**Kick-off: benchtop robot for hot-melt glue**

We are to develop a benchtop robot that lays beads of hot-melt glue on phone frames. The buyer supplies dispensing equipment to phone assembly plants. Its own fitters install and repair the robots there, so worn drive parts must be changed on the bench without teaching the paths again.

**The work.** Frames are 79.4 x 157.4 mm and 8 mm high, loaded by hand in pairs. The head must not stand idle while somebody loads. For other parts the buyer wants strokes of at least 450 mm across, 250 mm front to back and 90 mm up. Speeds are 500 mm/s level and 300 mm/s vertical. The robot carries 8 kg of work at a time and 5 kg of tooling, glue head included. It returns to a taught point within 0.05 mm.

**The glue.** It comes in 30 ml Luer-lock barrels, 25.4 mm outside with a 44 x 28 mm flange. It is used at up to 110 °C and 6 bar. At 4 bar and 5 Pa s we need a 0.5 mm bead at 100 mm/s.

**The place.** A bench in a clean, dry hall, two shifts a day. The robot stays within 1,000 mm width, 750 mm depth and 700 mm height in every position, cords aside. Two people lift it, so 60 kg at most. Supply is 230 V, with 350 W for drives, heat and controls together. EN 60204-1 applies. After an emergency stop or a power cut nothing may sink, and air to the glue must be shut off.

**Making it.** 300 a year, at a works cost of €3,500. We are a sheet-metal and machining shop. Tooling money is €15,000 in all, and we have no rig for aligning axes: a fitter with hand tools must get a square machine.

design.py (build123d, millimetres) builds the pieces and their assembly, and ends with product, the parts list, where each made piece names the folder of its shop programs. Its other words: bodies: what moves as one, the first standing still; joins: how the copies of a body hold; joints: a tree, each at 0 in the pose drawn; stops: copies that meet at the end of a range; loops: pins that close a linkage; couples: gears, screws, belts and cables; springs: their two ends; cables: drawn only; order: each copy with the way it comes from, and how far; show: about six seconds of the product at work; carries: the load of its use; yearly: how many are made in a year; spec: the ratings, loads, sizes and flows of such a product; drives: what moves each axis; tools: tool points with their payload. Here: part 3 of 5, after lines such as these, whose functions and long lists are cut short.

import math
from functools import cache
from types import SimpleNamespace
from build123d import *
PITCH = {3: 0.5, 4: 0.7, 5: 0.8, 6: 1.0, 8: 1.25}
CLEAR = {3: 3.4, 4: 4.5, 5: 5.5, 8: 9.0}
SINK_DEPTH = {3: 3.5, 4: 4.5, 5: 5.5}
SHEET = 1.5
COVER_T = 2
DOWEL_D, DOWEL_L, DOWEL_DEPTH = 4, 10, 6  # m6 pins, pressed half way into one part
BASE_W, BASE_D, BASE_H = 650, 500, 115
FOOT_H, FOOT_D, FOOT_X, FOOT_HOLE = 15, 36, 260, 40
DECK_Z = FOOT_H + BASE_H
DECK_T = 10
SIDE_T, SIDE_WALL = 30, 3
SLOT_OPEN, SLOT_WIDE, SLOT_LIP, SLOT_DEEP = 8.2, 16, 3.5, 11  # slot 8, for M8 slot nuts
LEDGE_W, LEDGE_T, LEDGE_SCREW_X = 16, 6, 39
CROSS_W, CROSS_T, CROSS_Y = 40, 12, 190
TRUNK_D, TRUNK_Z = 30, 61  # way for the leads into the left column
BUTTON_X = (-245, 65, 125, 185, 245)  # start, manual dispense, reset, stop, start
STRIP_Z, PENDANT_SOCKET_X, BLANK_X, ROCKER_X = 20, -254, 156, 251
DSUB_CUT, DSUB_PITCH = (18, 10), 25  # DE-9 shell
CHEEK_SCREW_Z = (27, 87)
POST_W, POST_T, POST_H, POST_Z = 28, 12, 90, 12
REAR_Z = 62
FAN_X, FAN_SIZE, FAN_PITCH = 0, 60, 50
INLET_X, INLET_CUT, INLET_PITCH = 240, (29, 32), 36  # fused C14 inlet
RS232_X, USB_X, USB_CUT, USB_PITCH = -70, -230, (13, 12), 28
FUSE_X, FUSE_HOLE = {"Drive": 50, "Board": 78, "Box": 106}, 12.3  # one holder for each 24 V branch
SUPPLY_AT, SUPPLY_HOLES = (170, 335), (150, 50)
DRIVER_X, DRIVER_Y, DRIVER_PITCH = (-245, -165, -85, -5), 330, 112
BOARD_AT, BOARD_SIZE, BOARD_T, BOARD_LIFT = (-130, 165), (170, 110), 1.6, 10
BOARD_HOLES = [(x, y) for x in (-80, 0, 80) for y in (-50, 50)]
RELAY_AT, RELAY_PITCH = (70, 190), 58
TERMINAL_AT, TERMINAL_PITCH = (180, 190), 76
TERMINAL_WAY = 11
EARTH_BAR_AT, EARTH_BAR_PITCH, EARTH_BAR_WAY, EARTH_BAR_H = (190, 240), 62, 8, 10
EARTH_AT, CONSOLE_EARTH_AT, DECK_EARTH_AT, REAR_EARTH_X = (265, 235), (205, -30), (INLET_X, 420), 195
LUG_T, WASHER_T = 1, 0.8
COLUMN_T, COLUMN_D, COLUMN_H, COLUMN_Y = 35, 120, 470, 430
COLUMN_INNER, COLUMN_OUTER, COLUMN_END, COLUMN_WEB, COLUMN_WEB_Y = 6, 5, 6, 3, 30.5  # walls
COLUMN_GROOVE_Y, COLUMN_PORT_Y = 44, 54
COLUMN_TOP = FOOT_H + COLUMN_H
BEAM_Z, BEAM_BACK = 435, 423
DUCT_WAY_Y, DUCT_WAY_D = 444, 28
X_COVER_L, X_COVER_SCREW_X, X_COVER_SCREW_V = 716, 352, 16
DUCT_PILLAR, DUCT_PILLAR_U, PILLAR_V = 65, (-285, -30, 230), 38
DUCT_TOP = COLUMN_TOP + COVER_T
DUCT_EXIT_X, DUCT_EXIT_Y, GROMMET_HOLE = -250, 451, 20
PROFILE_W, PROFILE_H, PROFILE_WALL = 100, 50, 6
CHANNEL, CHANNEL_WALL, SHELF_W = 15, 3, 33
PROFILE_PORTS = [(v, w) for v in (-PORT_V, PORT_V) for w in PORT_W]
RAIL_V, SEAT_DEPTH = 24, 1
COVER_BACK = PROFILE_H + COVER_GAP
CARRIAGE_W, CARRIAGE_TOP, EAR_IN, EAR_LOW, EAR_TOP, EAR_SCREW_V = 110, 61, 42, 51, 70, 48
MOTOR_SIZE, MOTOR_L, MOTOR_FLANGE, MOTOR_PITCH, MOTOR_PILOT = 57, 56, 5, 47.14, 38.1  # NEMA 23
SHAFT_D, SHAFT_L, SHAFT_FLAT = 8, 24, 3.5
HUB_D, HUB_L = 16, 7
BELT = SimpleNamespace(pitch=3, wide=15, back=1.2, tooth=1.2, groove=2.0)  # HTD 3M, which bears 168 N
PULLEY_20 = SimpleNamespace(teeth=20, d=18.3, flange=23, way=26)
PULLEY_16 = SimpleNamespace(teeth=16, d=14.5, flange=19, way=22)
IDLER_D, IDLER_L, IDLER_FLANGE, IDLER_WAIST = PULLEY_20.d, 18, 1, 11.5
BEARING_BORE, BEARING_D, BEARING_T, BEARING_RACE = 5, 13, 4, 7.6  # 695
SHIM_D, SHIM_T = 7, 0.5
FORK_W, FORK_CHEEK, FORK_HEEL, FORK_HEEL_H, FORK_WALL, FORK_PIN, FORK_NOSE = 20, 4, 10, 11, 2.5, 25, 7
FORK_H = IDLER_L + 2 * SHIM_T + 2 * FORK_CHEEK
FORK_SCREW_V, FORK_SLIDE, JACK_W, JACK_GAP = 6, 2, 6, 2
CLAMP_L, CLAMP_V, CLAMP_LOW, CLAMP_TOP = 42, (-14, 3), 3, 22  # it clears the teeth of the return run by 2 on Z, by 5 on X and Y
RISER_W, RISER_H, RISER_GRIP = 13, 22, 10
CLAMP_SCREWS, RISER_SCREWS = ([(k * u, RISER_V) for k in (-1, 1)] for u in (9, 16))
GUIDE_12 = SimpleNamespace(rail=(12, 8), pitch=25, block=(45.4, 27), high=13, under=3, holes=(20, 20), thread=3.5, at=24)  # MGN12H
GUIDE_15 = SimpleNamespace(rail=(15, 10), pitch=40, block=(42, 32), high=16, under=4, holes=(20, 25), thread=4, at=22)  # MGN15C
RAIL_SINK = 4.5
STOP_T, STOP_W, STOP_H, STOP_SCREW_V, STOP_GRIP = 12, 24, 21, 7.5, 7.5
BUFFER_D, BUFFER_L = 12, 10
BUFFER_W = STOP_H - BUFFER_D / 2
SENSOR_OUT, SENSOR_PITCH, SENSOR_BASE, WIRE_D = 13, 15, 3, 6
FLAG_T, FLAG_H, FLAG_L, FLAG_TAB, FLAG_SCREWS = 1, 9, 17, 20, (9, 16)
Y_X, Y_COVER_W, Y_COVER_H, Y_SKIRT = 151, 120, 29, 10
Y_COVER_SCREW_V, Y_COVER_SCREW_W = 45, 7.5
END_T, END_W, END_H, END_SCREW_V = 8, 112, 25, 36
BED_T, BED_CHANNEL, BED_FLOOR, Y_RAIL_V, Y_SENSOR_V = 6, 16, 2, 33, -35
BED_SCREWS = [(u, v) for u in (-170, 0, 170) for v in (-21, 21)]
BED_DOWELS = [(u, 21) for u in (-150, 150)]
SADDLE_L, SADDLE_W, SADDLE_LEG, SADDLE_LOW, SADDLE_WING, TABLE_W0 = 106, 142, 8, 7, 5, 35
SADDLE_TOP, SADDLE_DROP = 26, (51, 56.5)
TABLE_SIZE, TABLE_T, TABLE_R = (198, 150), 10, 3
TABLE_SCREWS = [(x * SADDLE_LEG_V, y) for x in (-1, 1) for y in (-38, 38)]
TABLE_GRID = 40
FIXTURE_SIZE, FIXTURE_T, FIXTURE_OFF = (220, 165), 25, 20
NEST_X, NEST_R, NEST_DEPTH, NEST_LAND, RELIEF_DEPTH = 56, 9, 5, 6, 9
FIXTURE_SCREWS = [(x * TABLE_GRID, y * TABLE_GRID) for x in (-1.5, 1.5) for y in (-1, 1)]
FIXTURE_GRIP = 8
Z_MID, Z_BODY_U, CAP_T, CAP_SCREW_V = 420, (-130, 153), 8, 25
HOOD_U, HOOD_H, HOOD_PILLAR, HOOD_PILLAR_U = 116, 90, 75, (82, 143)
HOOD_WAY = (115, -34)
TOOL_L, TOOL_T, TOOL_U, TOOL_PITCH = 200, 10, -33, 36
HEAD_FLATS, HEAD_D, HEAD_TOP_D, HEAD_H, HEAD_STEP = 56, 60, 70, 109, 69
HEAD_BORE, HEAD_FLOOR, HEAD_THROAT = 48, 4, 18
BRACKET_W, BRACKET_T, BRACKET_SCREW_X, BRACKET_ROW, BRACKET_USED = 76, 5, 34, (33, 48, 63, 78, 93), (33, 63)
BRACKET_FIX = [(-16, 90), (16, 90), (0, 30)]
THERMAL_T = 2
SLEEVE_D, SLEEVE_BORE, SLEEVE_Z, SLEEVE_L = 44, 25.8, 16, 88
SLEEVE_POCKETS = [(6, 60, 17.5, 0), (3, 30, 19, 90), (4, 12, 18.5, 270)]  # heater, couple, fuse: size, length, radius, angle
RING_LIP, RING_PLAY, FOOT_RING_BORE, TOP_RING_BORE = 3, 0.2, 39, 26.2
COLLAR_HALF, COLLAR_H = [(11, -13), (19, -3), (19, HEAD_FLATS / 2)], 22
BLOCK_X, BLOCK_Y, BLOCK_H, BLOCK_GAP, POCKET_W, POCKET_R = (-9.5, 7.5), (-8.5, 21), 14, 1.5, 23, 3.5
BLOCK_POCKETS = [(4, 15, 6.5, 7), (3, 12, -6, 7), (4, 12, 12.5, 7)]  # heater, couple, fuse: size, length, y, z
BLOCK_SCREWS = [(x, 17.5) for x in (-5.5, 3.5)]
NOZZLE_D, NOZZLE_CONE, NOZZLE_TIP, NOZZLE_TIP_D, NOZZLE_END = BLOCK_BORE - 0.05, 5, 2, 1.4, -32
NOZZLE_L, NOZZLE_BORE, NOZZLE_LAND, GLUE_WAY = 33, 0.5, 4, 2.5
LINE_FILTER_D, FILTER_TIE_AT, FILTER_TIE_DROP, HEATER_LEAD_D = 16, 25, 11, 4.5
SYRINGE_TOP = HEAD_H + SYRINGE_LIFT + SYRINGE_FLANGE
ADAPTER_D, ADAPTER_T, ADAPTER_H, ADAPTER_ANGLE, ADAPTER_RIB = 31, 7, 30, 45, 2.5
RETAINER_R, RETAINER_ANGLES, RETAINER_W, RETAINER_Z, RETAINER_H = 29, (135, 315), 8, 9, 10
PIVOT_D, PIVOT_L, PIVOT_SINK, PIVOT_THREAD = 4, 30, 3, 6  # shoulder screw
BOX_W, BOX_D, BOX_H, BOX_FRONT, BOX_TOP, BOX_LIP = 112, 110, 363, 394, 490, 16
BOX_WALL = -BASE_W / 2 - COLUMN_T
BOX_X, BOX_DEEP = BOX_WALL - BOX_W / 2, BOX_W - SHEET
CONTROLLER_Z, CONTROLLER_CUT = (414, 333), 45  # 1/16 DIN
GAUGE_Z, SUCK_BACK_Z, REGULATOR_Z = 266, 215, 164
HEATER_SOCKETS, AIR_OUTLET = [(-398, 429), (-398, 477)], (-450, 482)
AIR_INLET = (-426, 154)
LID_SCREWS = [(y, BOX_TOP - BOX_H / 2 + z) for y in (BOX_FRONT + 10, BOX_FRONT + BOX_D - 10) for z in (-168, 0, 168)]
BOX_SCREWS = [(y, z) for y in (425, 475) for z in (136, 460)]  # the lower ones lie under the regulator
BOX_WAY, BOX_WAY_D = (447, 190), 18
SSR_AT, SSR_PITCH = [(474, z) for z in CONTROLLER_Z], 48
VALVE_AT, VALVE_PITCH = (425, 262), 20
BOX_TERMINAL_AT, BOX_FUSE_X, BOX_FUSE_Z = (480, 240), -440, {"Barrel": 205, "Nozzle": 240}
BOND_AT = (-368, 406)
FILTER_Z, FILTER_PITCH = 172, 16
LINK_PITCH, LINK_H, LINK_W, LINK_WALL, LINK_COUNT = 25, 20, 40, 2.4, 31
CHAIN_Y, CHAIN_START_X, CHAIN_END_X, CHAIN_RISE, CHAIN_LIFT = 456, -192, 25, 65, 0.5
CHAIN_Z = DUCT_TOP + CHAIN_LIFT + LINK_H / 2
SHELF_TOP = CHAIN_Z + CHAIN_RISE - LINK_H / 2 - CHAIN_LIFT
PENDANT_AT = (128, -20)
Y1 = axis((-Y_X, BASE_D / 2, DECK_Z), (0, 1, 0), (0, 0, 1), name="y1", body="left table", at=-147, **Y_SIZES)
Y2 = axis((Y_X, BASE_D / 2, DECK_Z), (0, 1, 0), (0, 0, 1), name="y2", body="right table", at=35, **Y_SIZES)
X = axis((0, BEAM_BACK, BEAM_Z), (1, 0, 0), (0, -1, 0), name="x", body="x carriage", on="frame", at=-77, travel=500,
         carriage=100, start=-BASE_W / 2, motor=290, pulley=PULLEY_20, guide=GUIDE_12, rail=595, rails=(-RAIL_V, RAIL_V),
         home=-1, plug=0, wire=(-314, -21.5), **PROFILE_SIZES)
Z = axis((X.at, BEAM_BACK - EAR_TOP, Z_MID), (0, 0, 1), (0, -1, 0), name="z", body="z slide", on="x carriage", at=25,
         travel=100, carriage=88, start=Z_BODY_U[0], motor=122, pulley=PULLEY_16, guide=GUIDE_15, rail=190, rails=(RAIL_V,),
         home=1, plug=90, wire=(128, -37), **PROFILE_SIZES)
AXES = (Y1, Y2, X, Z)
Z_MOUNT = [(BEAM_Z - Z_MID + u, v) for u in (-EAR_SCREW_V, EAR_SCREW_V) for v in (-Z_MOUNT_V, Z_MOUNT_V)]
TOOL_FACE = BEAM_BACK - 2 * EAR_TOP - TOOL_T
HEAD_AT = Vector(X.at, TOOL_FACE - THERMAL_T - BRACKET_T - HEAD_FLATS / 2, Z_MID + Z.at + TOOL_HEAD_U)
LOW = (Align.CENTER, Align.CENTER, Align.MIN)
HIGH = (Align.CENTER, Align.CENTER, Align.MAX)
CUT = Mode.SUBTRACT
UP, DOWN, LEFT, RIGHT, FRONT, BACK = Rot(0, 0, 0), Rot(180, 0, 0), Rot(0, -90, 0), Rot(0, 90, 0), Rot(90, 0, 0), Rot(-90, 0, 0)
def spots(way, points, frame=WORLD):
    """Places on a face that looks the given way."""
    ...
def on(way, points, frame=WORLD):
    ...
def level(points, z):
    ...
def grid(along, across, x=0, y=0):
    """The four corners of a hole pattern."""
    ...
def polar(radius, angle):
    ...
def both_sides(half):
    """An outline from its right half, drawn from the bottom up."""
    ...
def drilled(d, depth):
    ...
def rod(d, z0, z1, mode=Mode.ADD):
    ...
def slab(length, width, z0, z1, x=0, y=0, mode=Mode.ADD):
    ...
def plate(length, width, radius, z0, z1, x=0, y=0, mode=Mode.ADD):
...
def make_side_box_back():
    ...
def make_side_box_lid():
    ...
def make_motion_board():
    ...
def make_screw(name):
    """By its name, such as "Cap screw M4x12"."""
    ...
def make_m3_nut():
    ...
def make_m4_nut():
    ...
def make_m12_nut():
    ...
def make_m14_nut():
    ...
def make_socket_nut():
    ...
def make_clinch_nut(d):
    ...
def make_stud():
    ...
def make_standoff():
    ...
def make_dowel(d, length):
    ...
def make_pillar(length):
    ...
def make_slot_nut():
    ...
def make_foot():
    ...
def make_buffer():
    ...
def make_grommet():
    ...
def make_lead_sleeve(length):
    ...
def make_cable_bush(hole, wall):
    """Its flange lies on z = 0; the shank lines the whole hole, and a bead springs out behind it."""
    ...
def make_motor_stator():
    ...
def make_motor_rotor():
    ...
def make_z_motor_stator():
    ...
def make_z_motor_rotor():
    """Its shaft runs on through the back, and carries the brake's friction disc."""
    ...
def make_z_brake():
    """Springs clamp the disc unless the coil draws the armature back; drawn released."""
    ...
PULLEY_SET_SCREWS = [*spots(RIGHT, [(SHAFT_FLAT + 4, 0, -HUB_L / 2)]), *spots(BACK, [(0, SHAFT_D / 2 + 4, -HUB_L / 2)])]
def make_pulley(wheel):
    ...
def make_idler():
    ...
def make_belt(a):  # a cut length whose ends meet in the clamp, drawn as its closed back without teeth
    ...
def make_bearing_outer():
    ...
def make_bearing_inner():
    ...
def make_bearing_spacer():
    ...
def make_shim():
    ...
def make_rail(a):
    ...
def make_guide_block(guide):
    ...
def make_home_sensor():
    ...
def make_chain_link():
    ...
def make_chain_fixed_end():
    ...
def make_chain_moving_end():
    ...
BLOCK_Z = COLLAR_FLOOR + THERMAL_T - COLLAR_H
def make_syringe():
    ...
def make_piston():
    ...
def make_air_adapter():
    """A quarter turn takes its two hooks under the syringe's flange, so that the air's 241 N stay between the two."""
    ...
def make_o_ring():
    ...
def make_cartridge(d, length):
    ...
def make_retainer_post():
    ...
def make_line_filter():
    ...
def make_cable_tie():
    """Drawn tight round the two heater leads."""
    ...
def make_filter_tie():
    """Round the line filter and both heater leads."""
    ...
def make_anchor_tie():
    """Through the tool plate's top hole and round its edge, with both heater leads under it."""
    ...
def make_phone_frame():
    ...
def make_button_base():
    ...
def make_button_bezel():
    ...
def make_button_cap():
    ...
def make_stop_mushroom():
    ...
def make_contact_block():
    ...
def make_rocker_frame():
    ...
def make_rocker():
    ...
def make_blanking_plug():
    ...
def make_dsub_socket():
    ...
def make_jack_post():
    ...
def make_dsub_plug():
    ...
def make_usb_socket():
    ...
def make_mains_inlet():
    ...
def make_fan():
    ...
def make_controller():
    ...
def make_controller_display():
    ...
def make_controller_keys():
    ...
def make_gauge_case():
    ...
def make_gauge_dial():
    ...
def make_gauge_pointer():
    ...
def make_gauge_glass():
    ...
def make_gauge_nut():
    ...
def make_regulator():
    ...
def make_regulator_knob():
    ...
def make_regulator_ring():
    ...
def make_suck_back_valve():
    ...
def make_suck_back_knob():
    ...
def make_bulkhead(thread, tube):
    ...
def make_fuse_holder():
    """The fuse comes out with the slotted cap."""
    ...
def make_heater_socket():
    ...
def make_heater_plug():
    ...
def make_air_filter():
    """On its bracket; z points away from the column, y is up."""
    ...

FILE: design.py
# ---------------------------------------------------------------- units that stand on a wall or floor at z = 0
def footed(foot, thick, body, high, pitch):
    """A case on a base plate with two screw holes along x."""
    with BuildPart() as unit:
        slab(*foot, 0, thick)
        slab(*body, thick, high)
        with on(UP, level(pair((0, 0), pitch), thick)):
            drilled(CLEAR[4], thick)
    return unit.part


def make_solid_state_relay():
    return footed((58, 43), 4, (34, 43), 24, SSR_PITCH)


def make_air_valve():
    with BuildPart() as valve:
        slab(46, 27, 0, 5)
        slab(8, 27, 5, 18)
        slab(50, 22, 0, 22, x=48)
        with on(UP, level(pair((0, 0), VALVE_PITCH), 5)):
            drilled(CLEAR[4], 5)
    return valve.part


def make_earth_lug():
    with BuildPart() as lug:
        rod(9, 0, LUG_T)
        slab(4, 6, 0, LUG_T, y=6)
        slab(7, 7, 0, 4.5, y=11.5)
        rod(4.3, 0, LUG_T, CUT)
    return lug.part


def make_toothed_washer():
    with BuildPart() as washer:
        rod(8, 0, WASHER_T)
        rod(4.3, 0, WASHER_T, CUT)
        with PolarLocations(4, 11):
            Box(1.8, 0.5, WASHER_T, align=LOW, mode=CUT)
    return washer.part


def make_stop_relay():
    return footed((68, 32), 3, (46, 32), 34, RELAY_PITCH)


def make_terminal_block():
    with BuildPart() as block:
        add(footed((86, 24), 5, (66, 24), 16, TERMINAL_PITCH))
        with Locations((0, 0, 16)), GridLocations(TERMINAL_WAY, 0, 6, 1):
            Box(9, 24, 6, align=HIGH, mode=CUT)
    return block.part


def make_earth_bar():
    with BuildPart() as bar:
        add(footed((72, 10), 3, (50, 10), EARTH_BAR_H, EARTH_BAR_PITCH))
        with Locations((0, 0, EARTH_BAR_H)), GridLocations(EARTH_BAR_WAY, 0, 6, 1):
            drilled(4, 2)
    return bar.part


def make_driver():
    with BuildPart() as driver:
        add(footed((120, 75), 4, (102, 75), 34, DRIVER_PITCH))
        slab(90, 12, 18, 34, y=31.5, mode=CUT)
    return driver.part


def make_supply():
    with BuildPart() as supply:
        slab(215, 115, 0, 30)
        slab(16, 90, 14, 30, x=-99.5, mode=CUT)
        with on(UP, [(55, 10, 30)]):
            drilled(56, 1.5)
        with on(DOWN, level(grid(*SUPPLY_HOLES), 0)):
            drilled(4, 6)
    return supply.part


PENDANT_OUTLINE = [(41, 0), (41, 72), (53, 104), (53, 212)]
PENDANT_SPLIT, PENDANT_H = 11, 24


def pendant_shell(z0, z1, edge):
    with BuildPart() as shell:
        with BuildSketch(Plane.XY.offset(z0)) as outline:
            Polygon(*both_sides(PENDANT_OUTLINE), align=None)
            for (x, y), radius in zip(PENDANT_OUTLINE, (12, 60, 40, 22)):
                fillet([nearest(outline, (k * x, y)) for k in (-1, 1)], radius)
        extrude(amount=z1 - z0)
        fillet(shell.edges().group_by(Axis.Z)[edge], 5)
    return shell.part


def make_pendant_back():
    return pendant_shell(0, PENDANT_SPLIT, 0)


def make_pendant_front():
    with BuildPart() as shell:
        add(pendant_shell(PENDANT_SPLIT, PENDANT_H, -1))
        plate(66, 186, 4, PENDANT_H - 1, PENDANT_H, y=106, mode=CUT)
        with BuildSketch(Plane.XZ):
            with Locations((0, PENDANT_SPLIT)):
                RectangleRounded(16.4, 8, 2)
        extrude(amount=4.5)
    return shell.part


def make_pendant_keypad():
    with BuildPart() as keys:
        plate(65.6, 185.6, 4, PENDANT_H - 1, PENDANT_H - 0.4, y=106)
        with Locations((0, 70, PENDANT_H - 0.4)), GridLocations(12.4, 14, 5, 8):
            Box(10, 10.5, 0.9, align=LOW)
        slab(56, 54, PENDANT_H - 0.7, PENDANT_H, y=164, mode=CUT)
    return keys.part


# ================================================================ where things lie
TABLES = (Y1, Y2)
SIDES = (-1, 1)
BASE = Pos(0, 0, FOOT_H)
PAN = Pos(0, 0, FOOT_H + SHEET)
REAR = Pos(0, BASE_D + SHEET, FOOT_H) * FRONT * Rot(0, 180, 0)
HEAD = Pos(HEAD_AT)
BRACKET = HEAD * Pos(0, HEAD_FLATS / 2 + BRACKET_T, 0) * FRONT
NOZZLE_BLOCK = HEAD * Pos(0, 0, BLOCK_Z)
SYRINGE = HEAD * Rot(0, 0, ADAPTER_ANGLE)
RETAINERS = [HEAD * Rot(0, 0, angle) * Pos(RETAINER_R, 0, HEAD_H + RETAINER_Z) for angle in RETAINER_ANGLES]
TOOL = Z.slide * Pos(0, 0, EAR_TOP)
Z_CAPS = [Z.frame * Pos(Z_BODY_U[0], 0, 0) * LEFT * Rot(0, 0, -90), Z.frame * Pos(Z_BODY_U[1], 0, 0) * RIGHT * Rot(0, 0, 90)]
Z_COVER = Z.frame * Pos(sum(Z_BODY_U) / 2, 0, COVER_BACK)
BUTTONS = [BASE * SLOPE_FRAME * Pos(x, 0, 0) for x in BUTTON_X]
STRIP = BASE * STRIP_FRAME
PENDANT = Pos(*PENDANT_AT, DECK_Z + Y_COVER_H)
BOX_FLOOR = BOX_WALL - SHEET
FILTER = Pos(-BASE_W / 2 - COLUMN_T / 2, COLUMN_Y + COLUMN_D / 2, FILTER_Z) * FRONT * Rot(0, 180, 0)
DECK_EARTH = Pos(*DECK_EARTH_AT, DECK_Z - DECK_T) * DOWN
BOX_EARTH = Pos(*BOND_AT, BOX_TOP - SHEET) * Rot(0, 180, 0)
BOARD = BASE * Pos(*BOARD_AT, BOARD_LIFT)
LINE_FILTER = Plane((X.at - 70, 414, 581), x_dir=(9, 1, 0), z_dir=(1, -9, 5)).location
FILTER_TIE = LINE_FILTER * Pos(0, 0, FILTER_TIE_AT)
TIES = [Plane(at, x_dir=side, z_dir=way).location for at, side, way in (
    ((-442, 492, 574), (1, 0, 1), (-1, 2, 1)), ((X.at - 53, 366, 590), (2, 1, 0), (1, -2, 1)),
    ((X.at + CARRIAGE_W / 2 - 2.5, TOOL_FACE - 4.1, Z_MID + Z.at + TOOL_ROWS[-1]), (1, 0, 0), (0, 0, -1)), ((X.at + 60, HEAD_AT.Y, 350), (0, -1, 0), (1, 0, -4)))]


def rear(x):
    return REAR * Pos(-x, REAR_Z, 0)


def table(a):
    return a.slide * Pos(0, 0, TABLE_W0) * Rot(0, 0, -90)


def fixture(a):
    return table(a) * Pos(-math.copysign(FIXTURE_OFF, a.frame.position.X), FIXTURE_OFF, TABLE_T)


def motor(a):
    return a.frame * Pos(a.motor, a.motor_v, a.motor_w)


def pulley(a):
    return a.frame * Pos(a.motor, a.motor_v, a.pulley_w)


def idler(a, up=0):
    return a.frame * Pos(a.idler, 0, a.floor + FORK_CHEEK + SHIM_T + up)

def buffers(a):
    return [a.frame * Pos(u + k * STOP_T / 2, a.stop_v, a.shelf + BUFFER_W) * way for u, k, way in zip(a.stops, (1, -1), (RIGHT, LEFT))]


def box_wall(points, out=0):
    return spots(LEFT, [(BOX_FLOOR - out, y, z) for y, z in points])


def chain_pose(travel=0):
    """The heading of each link, and its pins, when X has run so far: two straight runs and one bend between them."""
    end, first, bent = X.at + travel + CHAIN_END_X, LINK_COUNT / 2, 4
    for _ in range(60):
        headings = [180 * min(max((k - first) / bent, 0), 1) for k in range(LINK_COUNT)]
        pins = [(CHAIN_START_X, CHAIN_Z)]
        for heading in headings:
            pins.append(tuple(p + step for p, step in zip(pins[-1], polar(LINK_PITCH, heading))))
        first += (end - pins[-1][0]) / (2 * LINK_PITCH) - (CHAIN_Z + CHAIN_RISE - pins[-1][1]) / (2 * LINK_PITCH * 2 / math.pi)
        bent += (CHAIN_Z + CHAIN_RISE - pins[-1][1]) / (LINK_PITCH * 2 / math.pi)
    return headings, pins


CHAIN_HEADINGS, CHAIN_PINS = chain_pose()
LINKS = [Pos(x, CHAIN_Y, z) * Rot(0, -heading, 0) for (x, z), heading in zip(CHAIN_PINS, CHAIN_HEADINGS)]

# The dowels that square the axes to each other: the part that each set is pressed into, and its places
DOWELS = {
    "Deck-1": spots(DOWN, [(x, y + BASE_D / 2, DECK_Z - DECK_T) for x, y in DECK_DOWELS]) + [p for a in TABLES for p in spots(UP, level(BED_DOWELS, 0), a.frame)],
    **{side: spots(way, [(k * BASE_W / 2, COLUMN_Y + y, z) for y, z in COLUMN_DOWELS], BASE) for side, k, way in (("Left side-1", -1, LEFT), ("Right side-1", 1, RIGHT))},
    "X beam-1": [p for k, way in zip(SIDES, (LEFT, RIGHT)) for p in spots(way, [(k * BASE_W / 2, COLUMN_Y + y, z) for y, z in BEAM_DOWELS], BASE)],
    **{f"Saddle-{k}": spots(UP, level(SADDLE_DOWELS, TABLE_W0), a.slide) for k, a in enumerate(TABLES, 1)},
    **{f"{a.name.upper()} carriage-1": spots(UP, level(EAR_DOWELS, EAR_TOP), a.slide) for a in (X, Z)},
}

# The fastening schedule: what each set of screws holds, its screw, its places and its body.
FASTENINGS = {}


def fasten(what, screw, places, body="frame"):
    FASTENINGS[what] = (screw, list(places), body)


fasten("deck", "Cap screw M4x12", spots(DOWN, [(x, y + BASE_D / 2, DECK_Z - DECK_T - LEDGE_T) for x, y in deck_screws()]))
fasten("cross members", "Cap screw M5x16", spots(DOWN, [(k * x, y + BASE_D / 2, SINK_DEPTH[5]) for x, y in cross_screws() for k in SIDES], PAN))
fasten("floor pan", "Pan screw M4x8", spots(DOWN, level(PAN_SCREWS, FOOT_H)))
fasten("supply", "Pan screw M4x6", spots(DOWN, level(grid(*SUPPLY_HOLES, *SUPPLY_AT), FOOT_H)))
fasten("floor units", "Pan screw M4x8", spots(UP, [(*p, z) for p, z in zip(PAN_NUTS, [4] * 8 + [3, 3, 5, 5, 3, 3])], PAN))
fasten("board", "Pan screw M3x6", spots(UP, level(BOARD_HOLES, BOARD_T), BOARD))
fasten("rear panel", "Pan screw M4x8", spots(UP, level(REAR_SCREWS, 0), REAR))
fasten("fan", "Pan screw M4x20", spots(UP, level(grid(FAN_PITCH, FAN_PITCH), 0), rear(FAN_X)))
fasten("inlet", "Pan screw M3x10", spots(UP, level(pair((0, 0), INLET_PITCH), 0), rear(INLET_X)))
fasten("usb socket", "Pan screw M3x6", spots(UP, level(pair((0, 0), USB_PITCH), 0), rear(USB_X)))
fasten("deck earth", "Pan screw M4x6", [DECK_EARTH * Pos(0, 0, LUG_T + WASHER_T)])
fasten("console posts", "Cap screw M4x20", spots(FRONT, [(x, -POST_T, z) for x, z in REAR_SCREWS], BASE))
fasten("console", "Pan screw M4x8", [p for k, way in zip(SIDES, (LEFT, RIGHT)) for p in spots(way, [(k * BASE_W / 2, -POST_T / 2, z) for z in CHEEK_SCREW_Z], BASE)])
for what, screw, points in (("columns", "Cap screw M8x16", COLUMN_BOLTS), ("beam", "Cap screw M4x16", BEAM_SCREWS)):
    fasten(what, screw, [p for k, way in zip(SIDES, (LEFT, RIGHT)) for p in spots(way, [(k * (BASE_W / 2 + COLUMN_INNER), COLUMN_Y + y, z) for y, z in points], BASE)])
fasten("column caps", "Pan screw M4x8", spots(UP, level(grid(BASE_W + COLUMN_T, 2 * COLUMN_PORT_Y, y=COLUMN_Y), DUCT_TOP)))
fasten("x cover", "Cap screw M4x20", spots(UP, level(X_COVER_SCREWS, COVER_BACK + COVER_T), X.frame))
fasten("duct", "Pan screw M4x8", spots(DOWN, level(pillar_places(DUCT_PILLAR_U), -DUCT_PILLAR - SHEET), X.frame))
fasten("chain start", "Pan screw M3x6", spots(UP, level(chain_screws(CHAIN_START_X), DUCT_TOP + 2.5)))
fasten("side box", "Cap screw M4x8", box_wall(BOX_SCREWS))
fasten("side box lid", "Pan screw M3x6", spots(LEFT, [(BOX_WALL - BOX_W, y, z) for y, z in LID_SCREWS]))
fasten("side box earth", "Cap screw M4x8", [Pos(*BOND_AT, BOX_TOP)])
fasten("filter", "Pan screw M4x8", spots(UP, level(pair((0, 0), FILTER_PITCH), 2), FILTER))

for a in AXES:
    fasten(f"{a.name} rails", "Cap screw M3x10" if a is Z else "Cap screw M3x8", spots(UP, level(rail_screws(a), a.seat + a.guide.rail[1] - RAIL_SINK), a.frame), a.on)
    fasten(f"{a.name} motor", "Cap screw M4x12", spots(DOWN, level(motor_screws(a), a.motor_w - MOTOR_FLANGE), a.frame), a.on)
    fasten(f"{a.name} pulley", "Set screw M3x4", [pulley(a) * p for p in PULLEY_SET_SCREWS], f"{a.name} rotor")  # with threadlock
    fasten(f"{a.name} fork", "Cap screw M3x16", spots(UP, level(fork_screws(a), a.floor + FORK_HEEL_H), a.frame), a.on)
    fasten(f"{a.name} jack", "Cap screw M4x45" if a is X else "Cap screw M4x12",  # on X a key turns it once the side box's lid is off
           spots(LEFT, [(a.start - (COLUMN_T if a is X else END_T - SINK_DEPTH[4]), 0, a.floor + JACK_W)], a.frame), a.on)
    for end, points in (("near", stop_screws(a)[:2]), ("far", stop_screws(a)[2:])):
        fasten(f"{a.name} {end} stop", "Cap screw M3x12", spots(UP, level(points, a.shelf + STOP_GRIP), a.frame), a.on)
    fasten(f"{a.name} sensor", "Pan screw M3x8", spots(UP, level(sensor_screws(a), a.shelf + SENSOR_BASE), a.frame), a.on)
    fasten(f"{a.name} flag", "Pan screw M3x6", [a.slide * p for p in flag_screws(a, FLAG_T)], a.body)
for a in TABLES:
    fasten(f"{a.name} bed", "Countersunk screw M4x12", spots(UP, level(BED_SCREWS, BED_T), a.frame))
    fasten(f"{a.name} ends", "Cap screw M4x16", spots(DOWN, level(end_screws(), -DECK_T), a.frame))
    fasten(f"{a.name} cover", "Pan screw M4x8", [p for end, way in zip(SIDES, (LEFT, RIGHT)) for p in spots(
        way, [(end * (BASE_D / 2 + COVER_T), k * Y_COVER_SCREW_V, Y_COVER_SCREW_W) for k in SIDES], a.frame)])
    fasten(f"{a.name} blocks", "Cap screw M3x8", spots(UP, level(block_screws(a), a.under + Y_BLOCK_GRIP), a.slide), a.body)
    fasten(f"{a.name} clamp", "Countersunk screw M3x10", spots(UP, level(CLAMP_SCREWS, SADDLE_TOP), a.slide), a.body)
    fasten(f"{a.name} table", "Cap screw M4x12", spots(UP, level(TABLE_SCREWS, TABLE_T - SINK_DEPTH[4]), table(a)), a.body)
    fasten(f"{a.name} fixture", "Cap screw M4x16", spots(UP, level(FIXTURE_SCREWS, FIXTURE_GRIP), fixture(a)), a.body)
for a, grip in ((X, X_BLOCK_GRIP), (Z, Z_BLOCK_GRIP)):
    fasten(f"{a.name} blocks", "Cap screw M3x12", spots(UP, level(block_screws(a), a.under + grip), a.slide), a.body)
    fasten(f"{a.name} riser", "Cap screw M3x16", spots(UP, level(CLAMP_SCREWS, a.floor + CLAMP_TOP + RISER_GRIP), a.slide), a.body)
    fasten(f"{a.name} clamp", "Cap screw M3x16", spots(UP, level(RISER_SCREWS, CARRIAGE_TOP - SINK_DEPTH[3]), a.slide), a.body)

fasten("z body", "Cap screw M5x16", spots(UP, level(Z_MOUNT, PROFILE_WALL), Z.frame), X.body)
fasten("z caps", "Cap screw M4x12", [p for cap in Z_CAPS for p in spots(UP, level(PROFILE_PORTS, CAP_T - SINK_DEPTH[4]), cap)], X.body)
fasten("z cover", "Pan screw M4x8", spots(UP, level(Z_COVER_SCREWS, COVER_T), Z_COVER), X.body)
fasten("hood", "Pan screw M4x8", spots(DOWN, [(u, v, -HOOD_PILLAR - SHEET * (2 if u > HOOD_U else 1)) for u, v in pillar_places(HOOD_PILLAR_U)], Z.frame), X.body)
fasten("chain end", "Pan screw M3x6", spots(UP, level(chain_screws(X.at + CHAIN_END_X), SHELF_TOP + 2.5)), X.body)
fasten("tool plate", "Cap screw M5x16", spots(UP, level(grid(TOOL_PITCH, 2 * EAR_SCREW_V), TOOL_T - SINK_DEPTH[5]), TOOL), Z.body)
fasten("head", "Cap screw M3x16", spots(UP, level(BRACKET_SCREWS, BRACKET_T), BRACKET), Z.body)
fasten("bracket", "Countersunk screw M4x10", spots(DOWN, level(BRACKET_FIX, 0), BRACKET), Z.body)
fasten("collar", "Countersunk screw M3x25", spots(DOWN, level(COLLAR_SCREWS, -COLLAR_H), HEAD), Z.body)
fasten("foot ring", "Set screw M3x4", [HEAD * HEAD_SET_SCREWS[0] * Pos(0, 0, -RING_PLAY / 2)], Z.body)
fasten("sleeve", "Set screw M3x6", [HEAD * p for p in HEAD_SET_SCREWS[1:]], Z.body)
fasten("sleeve foot", "Set screw M3x8", [HEAD * LOW_SET_SCREW], Z.body)
fasten("nozzle block", "Countersunk screw M3x10", spots(DOWN, level(BLOCK_SCREWS, -COLLAR_H), HEAD), Z.body)
fasten("block front", "Set screw M3x4", [HEAD * p * Pos(0, 0, 4 + COLLAR_HALF[0][1] - BLOCK_Y[0]) for p in COLLAR_SET_SCREWS[:2]], Z.body)
fasten("block side", "Set screw M3x8", [HEAD * COLLAR_SET_SCREWS[2] * Pos(0, 0, 8 - COLLAR_HALF[1][0] - BLOCK_X[0])], Z.body)
fasten("cartridges", "Set screw M3x4", spots(UP, [(0, y, z + d / 2 + 4) for d, _, y, z in BLOCK_POCKETS], NOZZLE_BLOCK), Z.body)


def screwed(name):
    """All copies of one screw."""
    return [place * make_screw(name) for screw, places, _ in FASTENINGS.values() if screw == name for place in places]


def screws(*whats):
    """The names of the copies in these sets."""
    names, counts = {}, {}
    for what, (screw, places, _) in FASTENINGS.items():
        first = counts.get(screw, 0)
        counts[screw] = first + len(places)
        names[what] = [f"{screw}-{first + k + 1}" for k in range(len(places))]
    return [name for what in whats for name in names[what]]


def placed(piece, places):
    return [place * piece for place in places]


if __name__ == "__main__":
    sleeve_pockets = [HEAD * Pos(*polar(radius, angle), SLEEVE_Z) * DOWN for _, _, radius, angle in SLEEVE_POCKETS]
    block_pockets = [NOZZLE_BLOCK * Pos(BLOCK_X[1], y, z) * RIGHT for _, _, y, z in BLOCK_POCKETS]
    controllers, gauge = [box_front(z) for z in CONTROLLER_Z], box_front(GAUGE_Z)
    sockets = spots(UP, level(HEATER_SOCKETS, BOX_TOP))
    air_outlet, air_inlet = Pos(*AIR_OUTLET, BOX_TOP), Pos(AIR_INLET[0], BOX_FRONT + BOX_D, AIR_INLET[1]) * BACK
    dsubs = [STRIP * Pos(PENDANT_SOCKET_X, 0, 0), rear(RS232_X)]
    behind = Pos(0, 0, -SHEET) * DOWN
    earths = [PAN * Pos(*EARTH_AT, 0), rear(REAR_EARTH_X) * behind, PAN * Pos(*CONSOLE_EARTH_AT, 0)]
    bearings = [idler(a, up) for a in AXES for up in (0, IDLER_L - BEARING_T)]
    fuses = {**{name: rear(x) for name, x in FUSE_X.items()}, **{name: Pos(BOX_FUSE_X, BOX_FRONT + BOX_D, z) * BACK for name, z in BOX_FUSE_Z.items()}}
    push_buttons = [*BUTTONS[:3], BUTTONS[4]]
    assembly = Compound(children=[
        Pos(0, BASE_D / 2, DECK_Z) * make_deck(),  # Deck-1
        Pos(-BASE_W / 2, BASE_D / 2, FOOT_H) * make_left_side(),  # Left side-1
        Pos(BASE_W / 2, BASE_D / 2, FOOT_H) * make_right_side(),  # Right side-1
        *placed(make_cross_member(), [PAN * Pos(0, BASE_D / 2 + k * CROSS_Y, 0) for k in SIDES]),  # Cross member
        BASE * make_floor_pan(),  # Floor pan-1
        *placed(make_foot(), spots(UP, level(FEET, FOOT_H))),  # Foot
        REAR * make_rear_panel(),  # Rear panel-1
        BASE * make_console(),  # Console-1
        *placed(make_console_cheek(), [BASE * Pos(k * (BASE_W - SHEET) / 2, 0, 0) for k in SIDES]),  # Console cheek
        *placed(make_console_post(), [BASE * Pos(k * BASE_W / 2, -POST_T / 2, 0) * Rot(0, 0, 90 + 90 * k) for k in SIDES]),  # Console post
        Pos(-BASE_W / 2, COLUMN_Y, FOOT_H) * make_left_column(),  # Left column-1
        Pos(BASE_W / 2, COLUMN_Y, FOOT_H) * make_right_column(),  # Right column-1
        *placed(make_column_cap(), [Pos(k * (BASE_W + COLUMN_T) / 2, COLUMN_Y, COLUMN_TOP) for k in SIDES]),  # Column cap
        *placed(make_slot_nut(), [BASE * Pos(k * (BASE_W / 2 - SLOT_LIP), COLUMN_Y + y, z) * way for k, way in zip(SIDES, (LEFT, RIGHT)) for y, z in COLUMN_BOLTS]),  # Slot nut
        *placed(make_dowel(DOWEL_D, DOWEL_L), [p * Pos(0, 0, -DOWEL_L / 2) for places in DOWELS.values() for p in places]),  # Dowel
        X.frame * make_x_beam(),  # X beam-1
        X.frame * Pos(0, 0, COVER_BACK) * make_x_cover(),  # X cover-1
        *placed(make_cover_spacer(), [X.frame * Pos(k * X_COVER_SCREW_X, 0, COVER_BACK - SPACER_T) * Rot(0, 0, 90 - 90 * k) for k in SIDES]),  # Cover spacer
        X.frame * make_beam_duct(),  # Beam duct-1
        *placed(make_pillar(DUCT_PILLAR), spots(DOWN, level(pillar_places(DUCT_PILLAR_U), 0), X.frame)),  # Duct pillar
        X.slide * make_x_carriage(),  # X carriage-1
        Z.frame * make_z_body(),  # Z body-1
        *placed(make_z_cap(), Z_CAPS),  # Z cap
        Z_COVER * make_z_cover(),  # Z cover-1
        HOOD_FRAME * make_motor_hood(),  # Motor hood-1
        *placed(make_pillar(HOOD_PILLAR), spots(DOWN, level(pillar_places(HOOD_PILLAR_U), 0), Z.frame)),  # Hood pillar
        *placed(make_grommet(), [Pos(DUCT_EXIT_X, DUCT_EXIT_Y, DUCT_TOP), Z.frame * Pos(*HOOD_WAY, -HOOD_PILLAR - SHEET) * DOWN]),  # Grommet
        Pos(SHELF_AT) * make_chain_bracket(),  # Chain bracket-1
        Z.slide * make_z_carriage(),  # Z carriage-1
        *placed(make_y_bed(), [a.frame for a in TABLES]),  # Y bed
        *placed(make_y_end_block(), [a.frame * Rot(0, 0, turn) * Pos((END_T - BASE_D) / 2, 0, 0) for a in TABLES for turn in (0, 180)]),  # Y end block
        *placed(make_y_cover(), [a.frame * Pos(0, 0, Y_COVER_H) * DOWN for a in TABLES]),  # Y cover
        *placed(make_saddle(), [a.slide for a in TABLES]),  # Saddle
        *placed(make_table(), map(table, TABLES)),  # Table
        *placed(make_fixture(), map(fixture, TABLES)),  # Fixture
        *placed(make_dowel(DOWEL_D, 16), [fixture(a) * Pos(k * TABLE_GRID, 0, -8) for a in TABLES for k in SIDES]),  # Fixture dowel
        *placed(make_phone_frame(), [fixture(a) * Pos(k * NEST_X, 0, FIXTURE_T - NEST_DEPTH) for a, k in ((Y1, 1), (Y2, -1), (Y2, 1))]),  # Phone frame
        *placed(make_motor_stator(), [motor(a) * Rot(0, 0, a.plug) for a in (Y1, Y2, X)]),  # Motor stator
        *placed(make_motor_rotor(), map(motor, (Y1, Y2, X))),  # Motor rotor
        motor(Z) * Rot(0, 0, Z.plug) * make_z_motor_stator(),  # Z motor stator-1
        motor(Z) * make_z_motor_rotor(),  # Z motor rotor-1
        motor(Z) * make_z_brake(),  # Z brake-1
        *placed(make_pulley(PULLEY_20), map(pulley, (Y1, Y2, X))),  # Pulley
        pulley(Z) * make_pulley(PULLEY_16),  # Z pulley-1
        *placed(make_belt(Y1), [a.frame for a in TABLES]),  # Y belt
        X.frame * make_belt(X),  # X belt-1
        Z.frame * make_belt(Z),  # Z belt-1
        *placed(make_idler(), map(idler, AXES)),  # Idler
        *placed(make_bearing_outer(), bearings),  # Bearing outer ring
        *placed(make_bearing_inner(), bearings),  # Bearing inner ring
        *placed(make_bearing_spacer(), [idler(a, BEARING_T) for a in AXES]),  # Bearing spacer
        *placed(make_shim(), [idler(a, up) for a in AXES for up in (-SHIM_T, IDLER_L)]),  # Shim
        *placed(make_dowel(BEARING_BORE, FORK_H - 1), [idler(a, -FORK_CHEEK) for a in AXES]),  # Idler pin
        *placed(make_idler_fork(), [a.frame * Pos(a.fork, 0, a.floor) for a in AXES]),  # Idler fork
        *placed(make_belt_clamp(), [a.slide * Pos(0, 0, a.floor) for a in AXES]),  # Belt clamp
        *placed(make_clamp_riser(), [a.slide * Pos(0, 0, a.floor + CLAMP_TOP) for a in (X, Z)]),  # Clamp riser
        *placed(make_rail(Y1), [a.frame * Pos(0, v, a.seat) for a in TABLES for v in a.rails]),  # Y rail
        *placed(make_rail(X), [X.frame * Pos(0, v, X.seat) for v in X.rails]),  # X rail
        Z.frame * Pos(0, RAIL_V, Z.seat) * make_rail(Z),  # Z rail-1
        *placed(make_guide_block(GUIDE_12), [a.slide * Pos(u, v, a.seat) for a in (Y1, Y2, X) for u, v in block_places(a)]),  # Guide block
        *placed(make_guide_block(GUIDE_15), [Z.slide * Pos(u, v, Z.seat) for u, v in block_places(Z)]),  # Z guide block
        *placed(make_stop_block(), [a.frame * Pos(u, a.stop_v, a.shelf) for a in AXES for u in a.stops]),  # Stop block
        *placed(make_buffer(), [place for a in AXES for place in buffers(a)]),  # Buffer
        *placed(make_home_sensor(), [a.frame * Pos(a.sensor, a.sensor_v, a.shelf) for a in AXES]),  # Home sensor
        *placed(make_home_flag(), [a.slide * Pos(a.home * a.carriage / 2, a.sensor_v, a.flag_w) * Rot(0, 90 - 90 * a.home, 0) for a in AXES]),  # Home flag
        LINKS[0] * make_chain_fixed_end(),  # Chain fixed end-1
        *placed(make_chain_link(), LINKS),  # Chain link
        LINKS[-1] * Pos(LINK_PITCH, 0, 0) * make_chain_moving_end(),  # Chain moving end-1
        TOOL * make_tool_plate(),  # Tool plate-1
        BRACKET * Pos(0, 0, -THERMAL_T) * make_thermal_spacer(),  # Thermal spacer-1
        BRACKET * make_head_bracket(),  # Head bracket-1
        HEAD * make_heater_housing(),  # Heater housing-1
        HEAD * Pos(0, 0, HEAD_FLOOR) * make_foot_ring(),  # Foot ring-1
        HEAD * make_heated_sleeve(),  # Heated sleeve-1
        HEAD * Pos(0, 0, HEAD_H) * DOWN * make_top_ring(),  # Top ring-1
        HEAD * make_nozzle_collar(),  # Nozzle collar-1
        NOZZLE_BLOCK * Pos(0, 0, -THERMAL_T) * make_block_pad(),  # Block pad-1
        NOZZLE_BLOCK * make_nozzle_block(),  # Nozzle block-1
        SYRINGE * Pos(0, 0, NOZZLE_END + NOZZLE_L) * make_nozzle(),  # Nozzle-1
        sleeve_pockets[0] * make_cartridge(*SLEEVE_POCKETS[0][:2]),  # Barrel heater-1
        sleeve_pockets[1] * make_cartridge(*SLEEVE_POCKETS[1][:2]),  # Barrel thermocouple-1
        block_pockets[0] * make_cartridge(*BLOCK_POCKETS[0][:2]),  # Nozzle heater-1
        block_pockets[1] * make_cartridge(*BLOCK_POCKETS[1][:2]),  # Nozzle thermocouple-1
        *placed(make_cartridge(*BLOCK_POCKETS[2][:2]), [sleeve_pockets[2], block_pockets[2]]),  # Thermal fuse
        SYRINGE * make_syringe(),  # Syringe-1
        HEAD * Pos(0, 0, 72) * make_piston(),  # Piston-1
        SYRINGE * Pos(0, 0, SYRINGE_TOP) * make_air_adapter(),  # Air adapter-1
        HEAD * Pos(0, 0, SYRINGE_TOP - 5) * make_o_ring(),  # Adapter seal-1
        *placed(make_retainer_post(), spots(UP, level(RETAINER_POSTS, HEAD_H - PIVOT_SINK), HEAD)),  # Retainer post
        *placed(make_retainer(), RETAINERS),  # Retainer
        *placed(make_retainer_spring(), [place * Pos(0, 0, RETAINER_H) for place in RETAINERS]),  # Retainer spring
        LINE_FILTER * make_line_filter(),  # Line filter-1
        *placed(make_cable_tie(), [*TIES[:2], TIES[3]]),  # Cable tie
        FILTER_TIE * make_filter_tie(),  # Filter tie-1
        Pos(TIES[2].position) * make_anchor_tie(),  # Anchor tie-1
        BOX_FRAME * make_side_box(),  # Side box-1
        BOX_FRAME * make_side_box_back(),  # Side box back-1
        BOX_FRAME * Pos(0, 0, BOX_DEEP) * make_side_box_lid(),  # Side box lid-1
        *placed(make_controller(), controllers),  # Temperature controller
        *placed(make_controller_display(), [c * Pos(1.5, y, 0) for c in controllers for y in (13, 1)]),  # Controller display
        *placed(make_controller_keys(), controllers),  # Controller keys
        gauge * make_gauge_case(),  # Gauge case-1
        gauge * make_gauge_dial(),  # Gauge dial-1
        gauge * make_gauge_pointer(),  # Gauge pointer-1

        gauge * make_gauge_glass(),  # Gauge glass-1
        gauge * behind * make_gauge_nut(),  # Gauge nut-1
        box_front(SUCK_BACK_Z) * make_suck_back_valve(),  # Suck back valve-1
        box_front(SUCK_BACK_Z) * make_suck_back_knob(),  # Suck back knob-1
        box_front(REGULATOR_Z) * make_regulator(),  # Regulator-1
        box_front(REGULATOR_Z) * make_regulator_knob(),  # Regulator knob-1
        box_front(REGULATOR_Z) * make_regulator_ring(),  # Regulator ring-1
        air_outlet * make_bulkhead(12, 4),  # Outlet union-1
        air_inlet * make_bulkhead(14, 6),  # Inlet union-1
        fuses["Drive"] * make_fuse_holder(),  # Drive fuse-1
        fuses["Board"] * make_fuse_holder(),  # Board fuse-1
        fuses["Box"] * make_fuse_holder(),  # Box fuse-1
        fuses["Barrel"] * make_fuse_holder(),  # Barrel fuse-1
        fuses["Nozzle"] * make_fuse_holder(),  # Nozzle fuse-1
        *placed(make_m12_nut(), [air_outlet * behind, box_front(SUCK_BACK_Z), *(fuse * behind for fuse in fuses.values())]),  # Nut M12
        air_inlet * behind * make_m14_nut(),  # Nut M14-1
        *placed(make_heater_socket(), sockets),  # Heater socket
        *placed(make_socket_nut(), [s * behind for s in sockets]),  # Socket nut
        *placed(make_heater_plug(), sockets),  # Heater plug
        *placed(make_solid_state_relay(), box_wall(SSR_AT)),  # Solid state relay
        box_wall([VALVE_AT])[0] * make_air_valve(),  # Air valve-1
        FILTER * make_air_filter(),  # Air filter-1
        *placed(make_button_base(), push_buttons),  # Button base
        *placed(make_button_bezel(), push_buttons),  # Button bezel
        *placed(make_contact_block(), BUTTONS),  # Contact block
        *placed(make_button_cap(), BUTTONS[::4]),  # Start button
        BUTTONS[1] * make_button_cap(),  # Dispense button-1
        BUTTONS[2] * make_button_cap(),  # Reset button-1
        BUTTONS[3] * make_button_base(),  # Stop base-1
        BUTTONS[3] * make_button_bezel(),  # Stop bezel-1
        BUTTONS[3] * make_stop_mushroom(),  # Emergency stop-1
        STRIP * Pos(ROCKER_X, 0, 0) * make_rocker_frame(),  # Mains switch-1
        STRIP * Pos(ROCKER_X, 0, 0) * make_rocker(),  # Mains rocker-1
        STRIP * Pos(BLANK_X, 0, 0) * make_blanking_plug(),  # Blanking plug-1
        *placed(make_dsub_socket(), dsubs),  # D socket
        *placed(make_jack_post(), [d * Pos(k * DSUB_PITCH / 2, 0, 0) for d in dsubs for k in SIDES]),  # Jack post
        *placed(make_dsub_plug(), [dsubs[0], PENDANT * Pos(0, 0, PENDANT_SPLIT) * FRONT]),  # Pendant plug
        PENDANT * make_pendant_back(),  # Pendant back-1
        PENDANT * make_pendant_front(),  # Pendant front-1
        PENDANT * make_pendant_keypad(),  # Pendant keypad-1
        rear(USB_X) * make_usb_socket(),  # USB socket-1
        rear(INLET_X) * make_mains_inlet(),  # Mains inlet-1
        rear(FAN_X) * make_fan(),  # Fan-1
        PAN * Pos(*SUPPLY_AT, 0) * make_supply(),  # Power supply-1
        *placed(make_driver(), [PAN * Pos(x, DRIVER_Y, 0) * Rot(0, 0, 90) for x in DRIVER_X]),  # Stepper driver
        PAN * Pos(*RELAY_AT, 0) * make_stop_relay(),  # Stop relay-1
        *placed(make_terminal_block(), [PAN * Pos(*TERMINAL_AT, 0), *box_wall([BOX_TERMINAL_AT])]),  # Terminal block
        PAN * Pos(*EARTH_BAR_AT, 0) * make_earth_bar(),  # Earth bar-1
        BOARD * make_motion_board(),  # Motion board-1
        *placed(make_standoff(), spots(UP, level(PAN_STANDOFFS, FOOT_H))),  # Standoff
        *placed(make_clinch_nut(4), spots(DOWN, level(PAN_NUTS, FOOT_H))),  # Clinch nut M4
        *placed(make_clinch_nut(3), spots(RIGHT, [(BOX_WALL - BOX_W + 2 * SHEET, y, z) for y, z in LID_SCREWS])),  # Clinch nut M3
        *placed(make_clinch_nut(3), spots(DOWN, level(chain_screws(CHAIN_START_X), DUCT_TOP - SHEET) + level(chain_screws(X.at + CHAIN_END_X), SHELF_AT.Z))),  # Clinch nut M3
        *placed(make_stud(), [*box_wall(BOX_STUDS, -SHEET), *(e * Pos(0, 0, -SHEET) for e in earths)]),  # Stud
        *placed(make_m4_nut(), [*box_wall(SSR_STUDS, 4), *box_wall(VALVE_STUDS + TERMINAL_STUDS, 5), *(e * Pos(0, 0, WASHER_T + LUG_T) for e in (*earths, BOX_EARTH))]),  # Nut M4
        *placed(make_m4_nut(), spots(DOWN, level(grid(FAN_PITCH, FAN_PITCH), -SHEET - 15), rear(FAN_X))),  # Nut M4
        *placed(make_m3_nut(), spots(DOWN, level(pair((0, 0), INLET_PITCH), -SHEET - 5), rear(INLET_X))),  # Nut M3
        *placed(make_toothed_washer(), [*earths, BOX_EARTH, DECK_EARTH]),  # Toothed washer
        *placed(make_earth_lug(), [e * Pos(0, 0, WASHER_T) for e in (*earths, BOX_EARTH, DECK_EARTH)]),  # Earth lug
        *placed(make_lead_sleeve(DECK_T + BED_T), [a.frame * Pos(*a.wire, -DECK_T) for a in TABLES]),  # Deck sleeve
        *placed(make_lead_sleeve(SHELF_W), [a.frame * Pos(*a.wire, 0) for a in (X, Z)]),  # Profile sleeve
        box_wall([BOX_WAY])[0] * make_cable_bush(BOX_WAY_D, SHEET + COLUMN_OUTER),  # Box bush-1
        Pos(SIDE_T - BASE_W / 2, COLUMN_Y, FOOT_H + TRUNK_Z) * RIGHT * make_cable_bush(TRUNK_D, SIDE_T + COLUMN_INNER),  # Trunk bush-1
        Pos(-BASE_W / 2, DUCT_WAY_Y, BEAM_Z) * RIGHT * make_cable_bush(DUCT_WAY_D, COLUMN_INNER),  # Duct bush-1
        *screwed("Cap screw M3x8"),  # Cap screw M3x8
        *screwed("Cap screw M3x10"),  # Cap screw M3x10
        *screwed("Cap screw M3x12"),  # Cap screw M3x12
        *screwed("Cap screw M3x16"),  # Cap screw M3x16
        *screwed("Cap screw M4x8"),  # Cap screw M4x8
        *screwed("Cap screw M4x12"),  # Cap screw M4x12
        *screwed("Cap screw M4x16"),  # Cap screw M4x16
        *screwed("Cap screw M4x20"),  # Cap screw M4x20
        *screwed("Cap screw M4x45"),  # Cap screw M4x45
        *screwed("Cap screw M5x16"),  # Cap screw M5x16
        *screwed("Cap screw M8x16"),  # Cap screw M8x16
        *screwed("Countersunk screw M3x10"),  # Countersunk screw M3x10
        *screwed("Countersunk screw M3x25"),  # Countersunk screw M3x25
        *screwed("Countersunk screw M4x10"),  # Countersunk screw M4x10
        *screwed("Countersunk screw M4x12"),  # Countersunk screw M4x12
        *screwed("Pan screw M3x6"),  # Pan screw M3x6
        *screwed("Pan screw M3x8"),  # Pan screw M3x8
        *screwed("Pan screw M3x10"),  # Pan screw M3x10
        *screwed("Pan screw M4x6"),  # Pan screw M4x6
        *screwed("Pan screw M4x8"),  # Pan screw M4x8
        *screwed("Pan screw M4x20"),  # Pan screw M4x20
        *screwed("Set screw M3x4"),  # Set screw M3x4
        *screwed("Set screw M3x6"),  # Set screw M3x6
        *screwed("Set screw M3x8"),  # Set screw M3x8
    ])


# ================================================================ the product
def copies(piece, first=1, last=None):
    return [f"{piece}-{k}" for k in range(first, (last or first) + 1)]


def nth(piece, a, each=1):
    """The copies of a piece that all four axes have."""
    return copies(piece, AXES.index(a) * each + 1, (AXES.index(a) + 1) * each)


def dowels(host):
    hosts = [name for name, places in DOWELS.items() for _ in places]
    return [f"Dowel-{k}" for k, name in enumerate(hosts, 1) if name == host]


for k, a in enumerate(AXES):
    a.stator_name, a.rotor_name, a.pulley_name = ("Z motor stator-1", "Z motor rotor-1", "Z pulley-1") if a is Z else (f"{piece}-{k + 1}" for piece in ("Motor stator", "Motor rotor", "Pulley"))
    a.brake_names, a.clamp_name = ["Z brake-1"] if a is Z else [], f"Belt clamp-{k + 1}"
    a.belt_name = ("Y belt-1", "Y belt-2", "X belt-1", "Z belt-1")[k]
    a.carriage_name = ("Saddle-1", "Saddle-2", "X carriage-1", "Z carriage-1")[k]
    a.rail_names = (copies("Y rail", 1, 2), copies("Y rail", 3, 4), copies("X rail", 1, 2), ["Z rail-1"])[k]
    a.block_names = copies("Z guide block", 1, 2) if a is Z else nth("Guide block", a, 4)
    a.riser_names = copies("Clamp riser", k - 1) if k > 1 else []
    a.turn = 360 / (a.pulley.teeth * BELT.pitch)  # degrees of the motor a millimetre

ALU, PROFILE, ALU_SHEET, STEEL = "aluminium 6061-T6", "aluminium 6063-T6", "aluminium 5052-H32", "steel DC01"
WHITE, SATIN, BLACK = "#e6e6e3 paint", "#d5d6d6 anodised", "#232427 anodised"


def made(material, finish, *names, **more):
    return {name: {"folder": name.lower().replace(" ", "_"), "material": material, "finish": finish, **more} for name in names}


def bought(name, material, finish, grams=None, *threads):
    return {"bought": name, "material": material, "finish": finish, **({"grams": grams} if grams else {}), **({"threads": list(threads)} if threads else {})}


def male(d, z0, z1, pitch=None):
    return {"male": True, "d": d, "pitch": pitch or PITCH[d], "from": [0, 0, z0], "to": [0, 0, z1]}


def female(d, z0, z1, pitch=None, at=(0, 0)):
    return {"male": False, "d": d, "pitch": pitch or PITCH[d], "from": [*at, z0], "to": [*at, z1]}


def hub_threads():
    return [{"male": False, "d": 3, "pitch": PITCH[3], "from": [*polar(HUB_D / 2, turn), -HUB_L / 2], "to": [*polar(SHAFT_D / 2, turn), -HUB_L / 2]} for turn in (0, 90)]


def block_threads(guide):
    return [female(3, guide.high, guide.high - guide.thread, at=p) for p in grid(*guide.holes)]


MOTOR = "stepper motor NEMA 23 x 56, 1.8 degrees, 1.2 N m, 24 V 2.8 A"
Z_MOTOR = MOTOR + ", with spring-applied brake 1.3 N m, 24 V 7 W"
GUIDE, Z_GUIDE = "miniature linear guide MGN12H", "miniature linear guide MGN15C"
CHAIN, BUTTON = "drag chain 15 x 30, pitch 25, R32, with end brackets", "22 mm push button head"
STOP = "22 mm emergency stop head, latching, turn to release"
CONTROLLER = "PID temperature controller 48 x 48, 24 V 3 W, K input, SSR output"
GAUGE, REGULATOR = "pressure gauge unit 40 mm, 1 MPa", "pressure regulating valve, 0.7 MPa"
SUCK_BACK, ROCKER = "suck-back needle valve with venturi", "lit double-pole rocker switch 250 V 16 A"
TEACH = "teach pendant with display, 5 V 1 W, RS232"
FUSE_AMPS = {"Drive": 10, "Board": 2, "Box": 5, "Barrel": 2.5, "Nozzle": 2.5}
STANDARDS = {"Cap": "ISO4762", "Pan": "ISO7045", "Countersunk": "ISO10642", "Set": "ISO4026"}
PIECES = {
    **made(ALU, WHITE, "Deck"),
    **made(PROFILE, SATIN, "Left side", "Right side", "Left column", "Right column", "X beam", "Z body", "Y bed", "Saddle"),
    **made(STEEL, WHITE, "Floor pan", "Rear panel", "Console", "Console cheek", "Beam duct", "Motor hood", "Chain bracket", "Y cover", "Side box", "Side box back", "Side box lid"),
    **made(ALU_SHEET, WHITE, "X cover", "Z cover", "Column cap"),
    **made(ALU, SATIN, "Cover spacer", "X carriage", "Z carriage", "Z cap", "Table", "Tool plate"),
    **made(ALU, "aluminium", "Cross member", "Console post", "Y end block", "Idler fork", "Belt clamp", "Clamp riser", "Stop block", "Heated sleeve"),
    **made(ALU, BLACK, "Head bracket", "Heater housing", "Nozzle collar", "Retainer"),
    **made("stainless steel 304", "stainless steel", "Home flag"),
    **made("spring steel", "steel", "Retainer spring"),
    **made("acetal (POM)", "#f1e8c8 plastic", "Fixture"),
    **made("phenolic laminate", "#3a2e24 plastic", "Thermal spacer", "Block pad"),
    **made("PTFE", "white plastic", "Foot ring", "Top ring"),
    **made("brass C360", "brass", "Nozzle block"),
    **made("stainless steel 303", "blackened steel", "Nozzle"),
    **made("FR4", "green plastic", "Motion board"),
    **{screw: {"bought": STANDARDS[screw.split()[0]] + " " + screw.split()[-1], "finish": "zinc steel"} for screw, _, _ in FASTENINGS.values()},
    "Nut M3": {"bought": "ISO4032 M3"},
    "Nut M4": {"bought": "ISO4032 M4"},
    "Nut M12": {"bought": "ISO4035 M12x1"},
    "Nut M14": {"bought": "ISO4035 M14x1"},
    "Clinch nut M3": {"bought": "CLINCH M3"},
    "Clinch nut M4": {"bought": "CLINCH M4"},
    "Standoff": {"bought": f"STANDOFF M3x{BOARD_LIFT}"},
    "Stud": {"bought": "STUD M4x12"},
    "Fixture dowel": {"bought": "ISO2338 4x16"},
    "Dowel": {"bought": f"ISO2338 {DOWEL_D}x{DOWEL_L}"},
    "Idler pin": {"bought": "ISO2338 5x26"},
    "Bearing outer ring": {"bought": "BEARING 695"},
    "Bearing inner ring": {"bought": "BEARING 695"},
    "Adapter seal": {"bought": "ORING 19x2", "material": "rubber FKM"},
    "Bearing spacer": bought("spacer sleeve 5 x 7 x 10", "steel", "steel"),
    "Shim": bought("shim washer 5 x 7 x 0.5", "steel", "steel"),
    "Slot nut": bought("slot nut, slot 8, M8", "steel", "zinc steel", None, female(8, 3, -6)),
    "Foot": bought("rubber machine foot 36 x 15 on a steel disc, with M8 stud", "rubber", "black rubber", 34, male(8, SHEET, 13)),
    "Buffer": bought(f"rubber buffer {BUFFER_D} x {BUFFER_L} with M4 stud", "rubber", "black rubber", 2, male(4, 0, -8)),
    "Grommet": bought("cable grommet for a 20 mm hole", "rubber", "black rubber"),
    "Deck sleeve": bought("rubber lead sleeve 6 x 4.4 x 16", "rubber", "black rubber"),
    "Profile sleeve": bought("rubber lead sleeve 6 x 4.4 x 33", "rubber", "black rubber"),
    **{name: bought(f"push-in cable bush for a hole of {hole} mm", "rubber", "black rubber")
       for name, hole in (("Box bush", BOX_WAY_D), ("Trunk bush", TRUNK_D), ("Duct bush", DUCT_WAY_D))},
    "Duct pillar": bought("hexagon spacer M4 x 65, male and female", "steel", "zinc steel", None, male(4, 0, -6), female(4, DUCT_PILLAR, DUCT_PILLAR - 10)),
    "Hood pillar": bought("hexagon spacer M4 x 75, male and female", "steel", "zinc steel", None, male(4, 0, -6), female(4, HOOD_PILLAR, HOOD_PILLAR - 10)),
    "Retainer post": bought("socket shoulder screw 4 x 30, M3", "steel", "blackened steel", None, male(3, 0, -PIVOT_THREAD)),
    "Motor stator": bought(MOTOR, "steel", "black paint", 520),
    "Motor rotor": bought(MOTOR, "steel", "steel", 180),
    "Z motor stator": bought(Z_MOTOR, "steel", "black paint", 520),
    "Z motor rotor": bought(Z_MOTOR, "steel", "steel", 200),
    "Z brake": bought(Z_MOTOR, "steel", "black paint", 240),
    "Pulley": bought("timing pulley 3M, 20 teeth, for 15 mm belt, bore 8", "aluminium", "aluminium", None, *hub_threads()),
    "Z pulley": bought("timing pulley 3M, 16 teeth, for 15 mm belt, bore 8", "aluminium", "aluminium", None, *hub_threads()),
    "Idler": bought("toothed idler 3M, 20 teeth, for 15 mm belt, with seats for two 695 bearings", "aluminium", "aluminium"),
    "Y belt": bought("timing belt 3M x 15, polyurethane with steel cords, 927 long", "rubber", "black rubber", 34),
    "X belt": bought("timing belt 3M x 15, polyurethane with steel cords, 1236 long", "rubber", "black rubber", 45),
    "Z belt": bought("timing belt 3M x 15, polyurethane with steel cords, 504 long", "rubber", "black rubber", 18),
    **{name: bought(GUIDE, "steel", "steel") for name in ("Y rail", "X rail")},
    "Guide block": bought(GUIDE, "steel", "steel", 54, *block_threads(GUIDE_12)),
    "Z rail": bought(Z_GUIDE, "steel", "steel"),
    "Z guide block": bought(Z_GUIDE, "steel", "steel", 59, *block_threads(GUIDE_15)),
    "Home sensor": bought("slotted optical sensor, 5 mm gap, 24 V 0.4 W, NPN", "PC", "black plastic"),
    **{name: bought(CHAIN, "PA6", "#2a2a2c plastic") for name in ("Chain fixed end", "Chain link", "Chain moving end")},
    "Barrel heater": bought("cartridge heater 6 x 60, 24 V 40 W", "stainless steel", "stainless steel", 9),
    "Nozzle heater": bought("cartridge heater 4 x 15, 24 V 40 W", "stainless steel", "stainless steel", 1),
    "Barrel thermocouple": bought("K thermocouple probe 3 x 30", "stainless steel", "stainless steel"),
    "Nozzle thermocouple": bought("K thermocouple probe 3 x 12", "stainless steel", "stainless steel"),
    "Thermal fuse": bought("insulated thermal fuse 150 C 10 A", "brass", "nickel"),
    "Syringe": bought("30 ml hot-melt syringe barrel, Luer lock, rated 150 C", "PPSU", "#e8dfa8 plastic"),
    "Piston": bought("wiper piston for a 30 ml hot-melt syringe", "PTFE", "white plastic"),
    "Air adapter": bought("30 ml syringe air adapter with bayonet hooks, 0.7 MPa, for 4 mm tube", "PA6-GF30", "#2f8f56 plastic"),
    "Line filter": bought("in-line air filter for 4 mm tube", "PBT-GF30", "#e4dfd3 plastic", 12),
    "Cable tie": bought("cable tie 3.6 x 100", "PA6", "white plastic"),
    **{name: bought("cable tie 3.6 x 150", "PA6", "white plastic") for name in ("Anchor tie", "Filter tie")},
    "Phone frame": {**bought("phone mid-frame", "PC", "#1c1c1f plastic"), "prop": True},
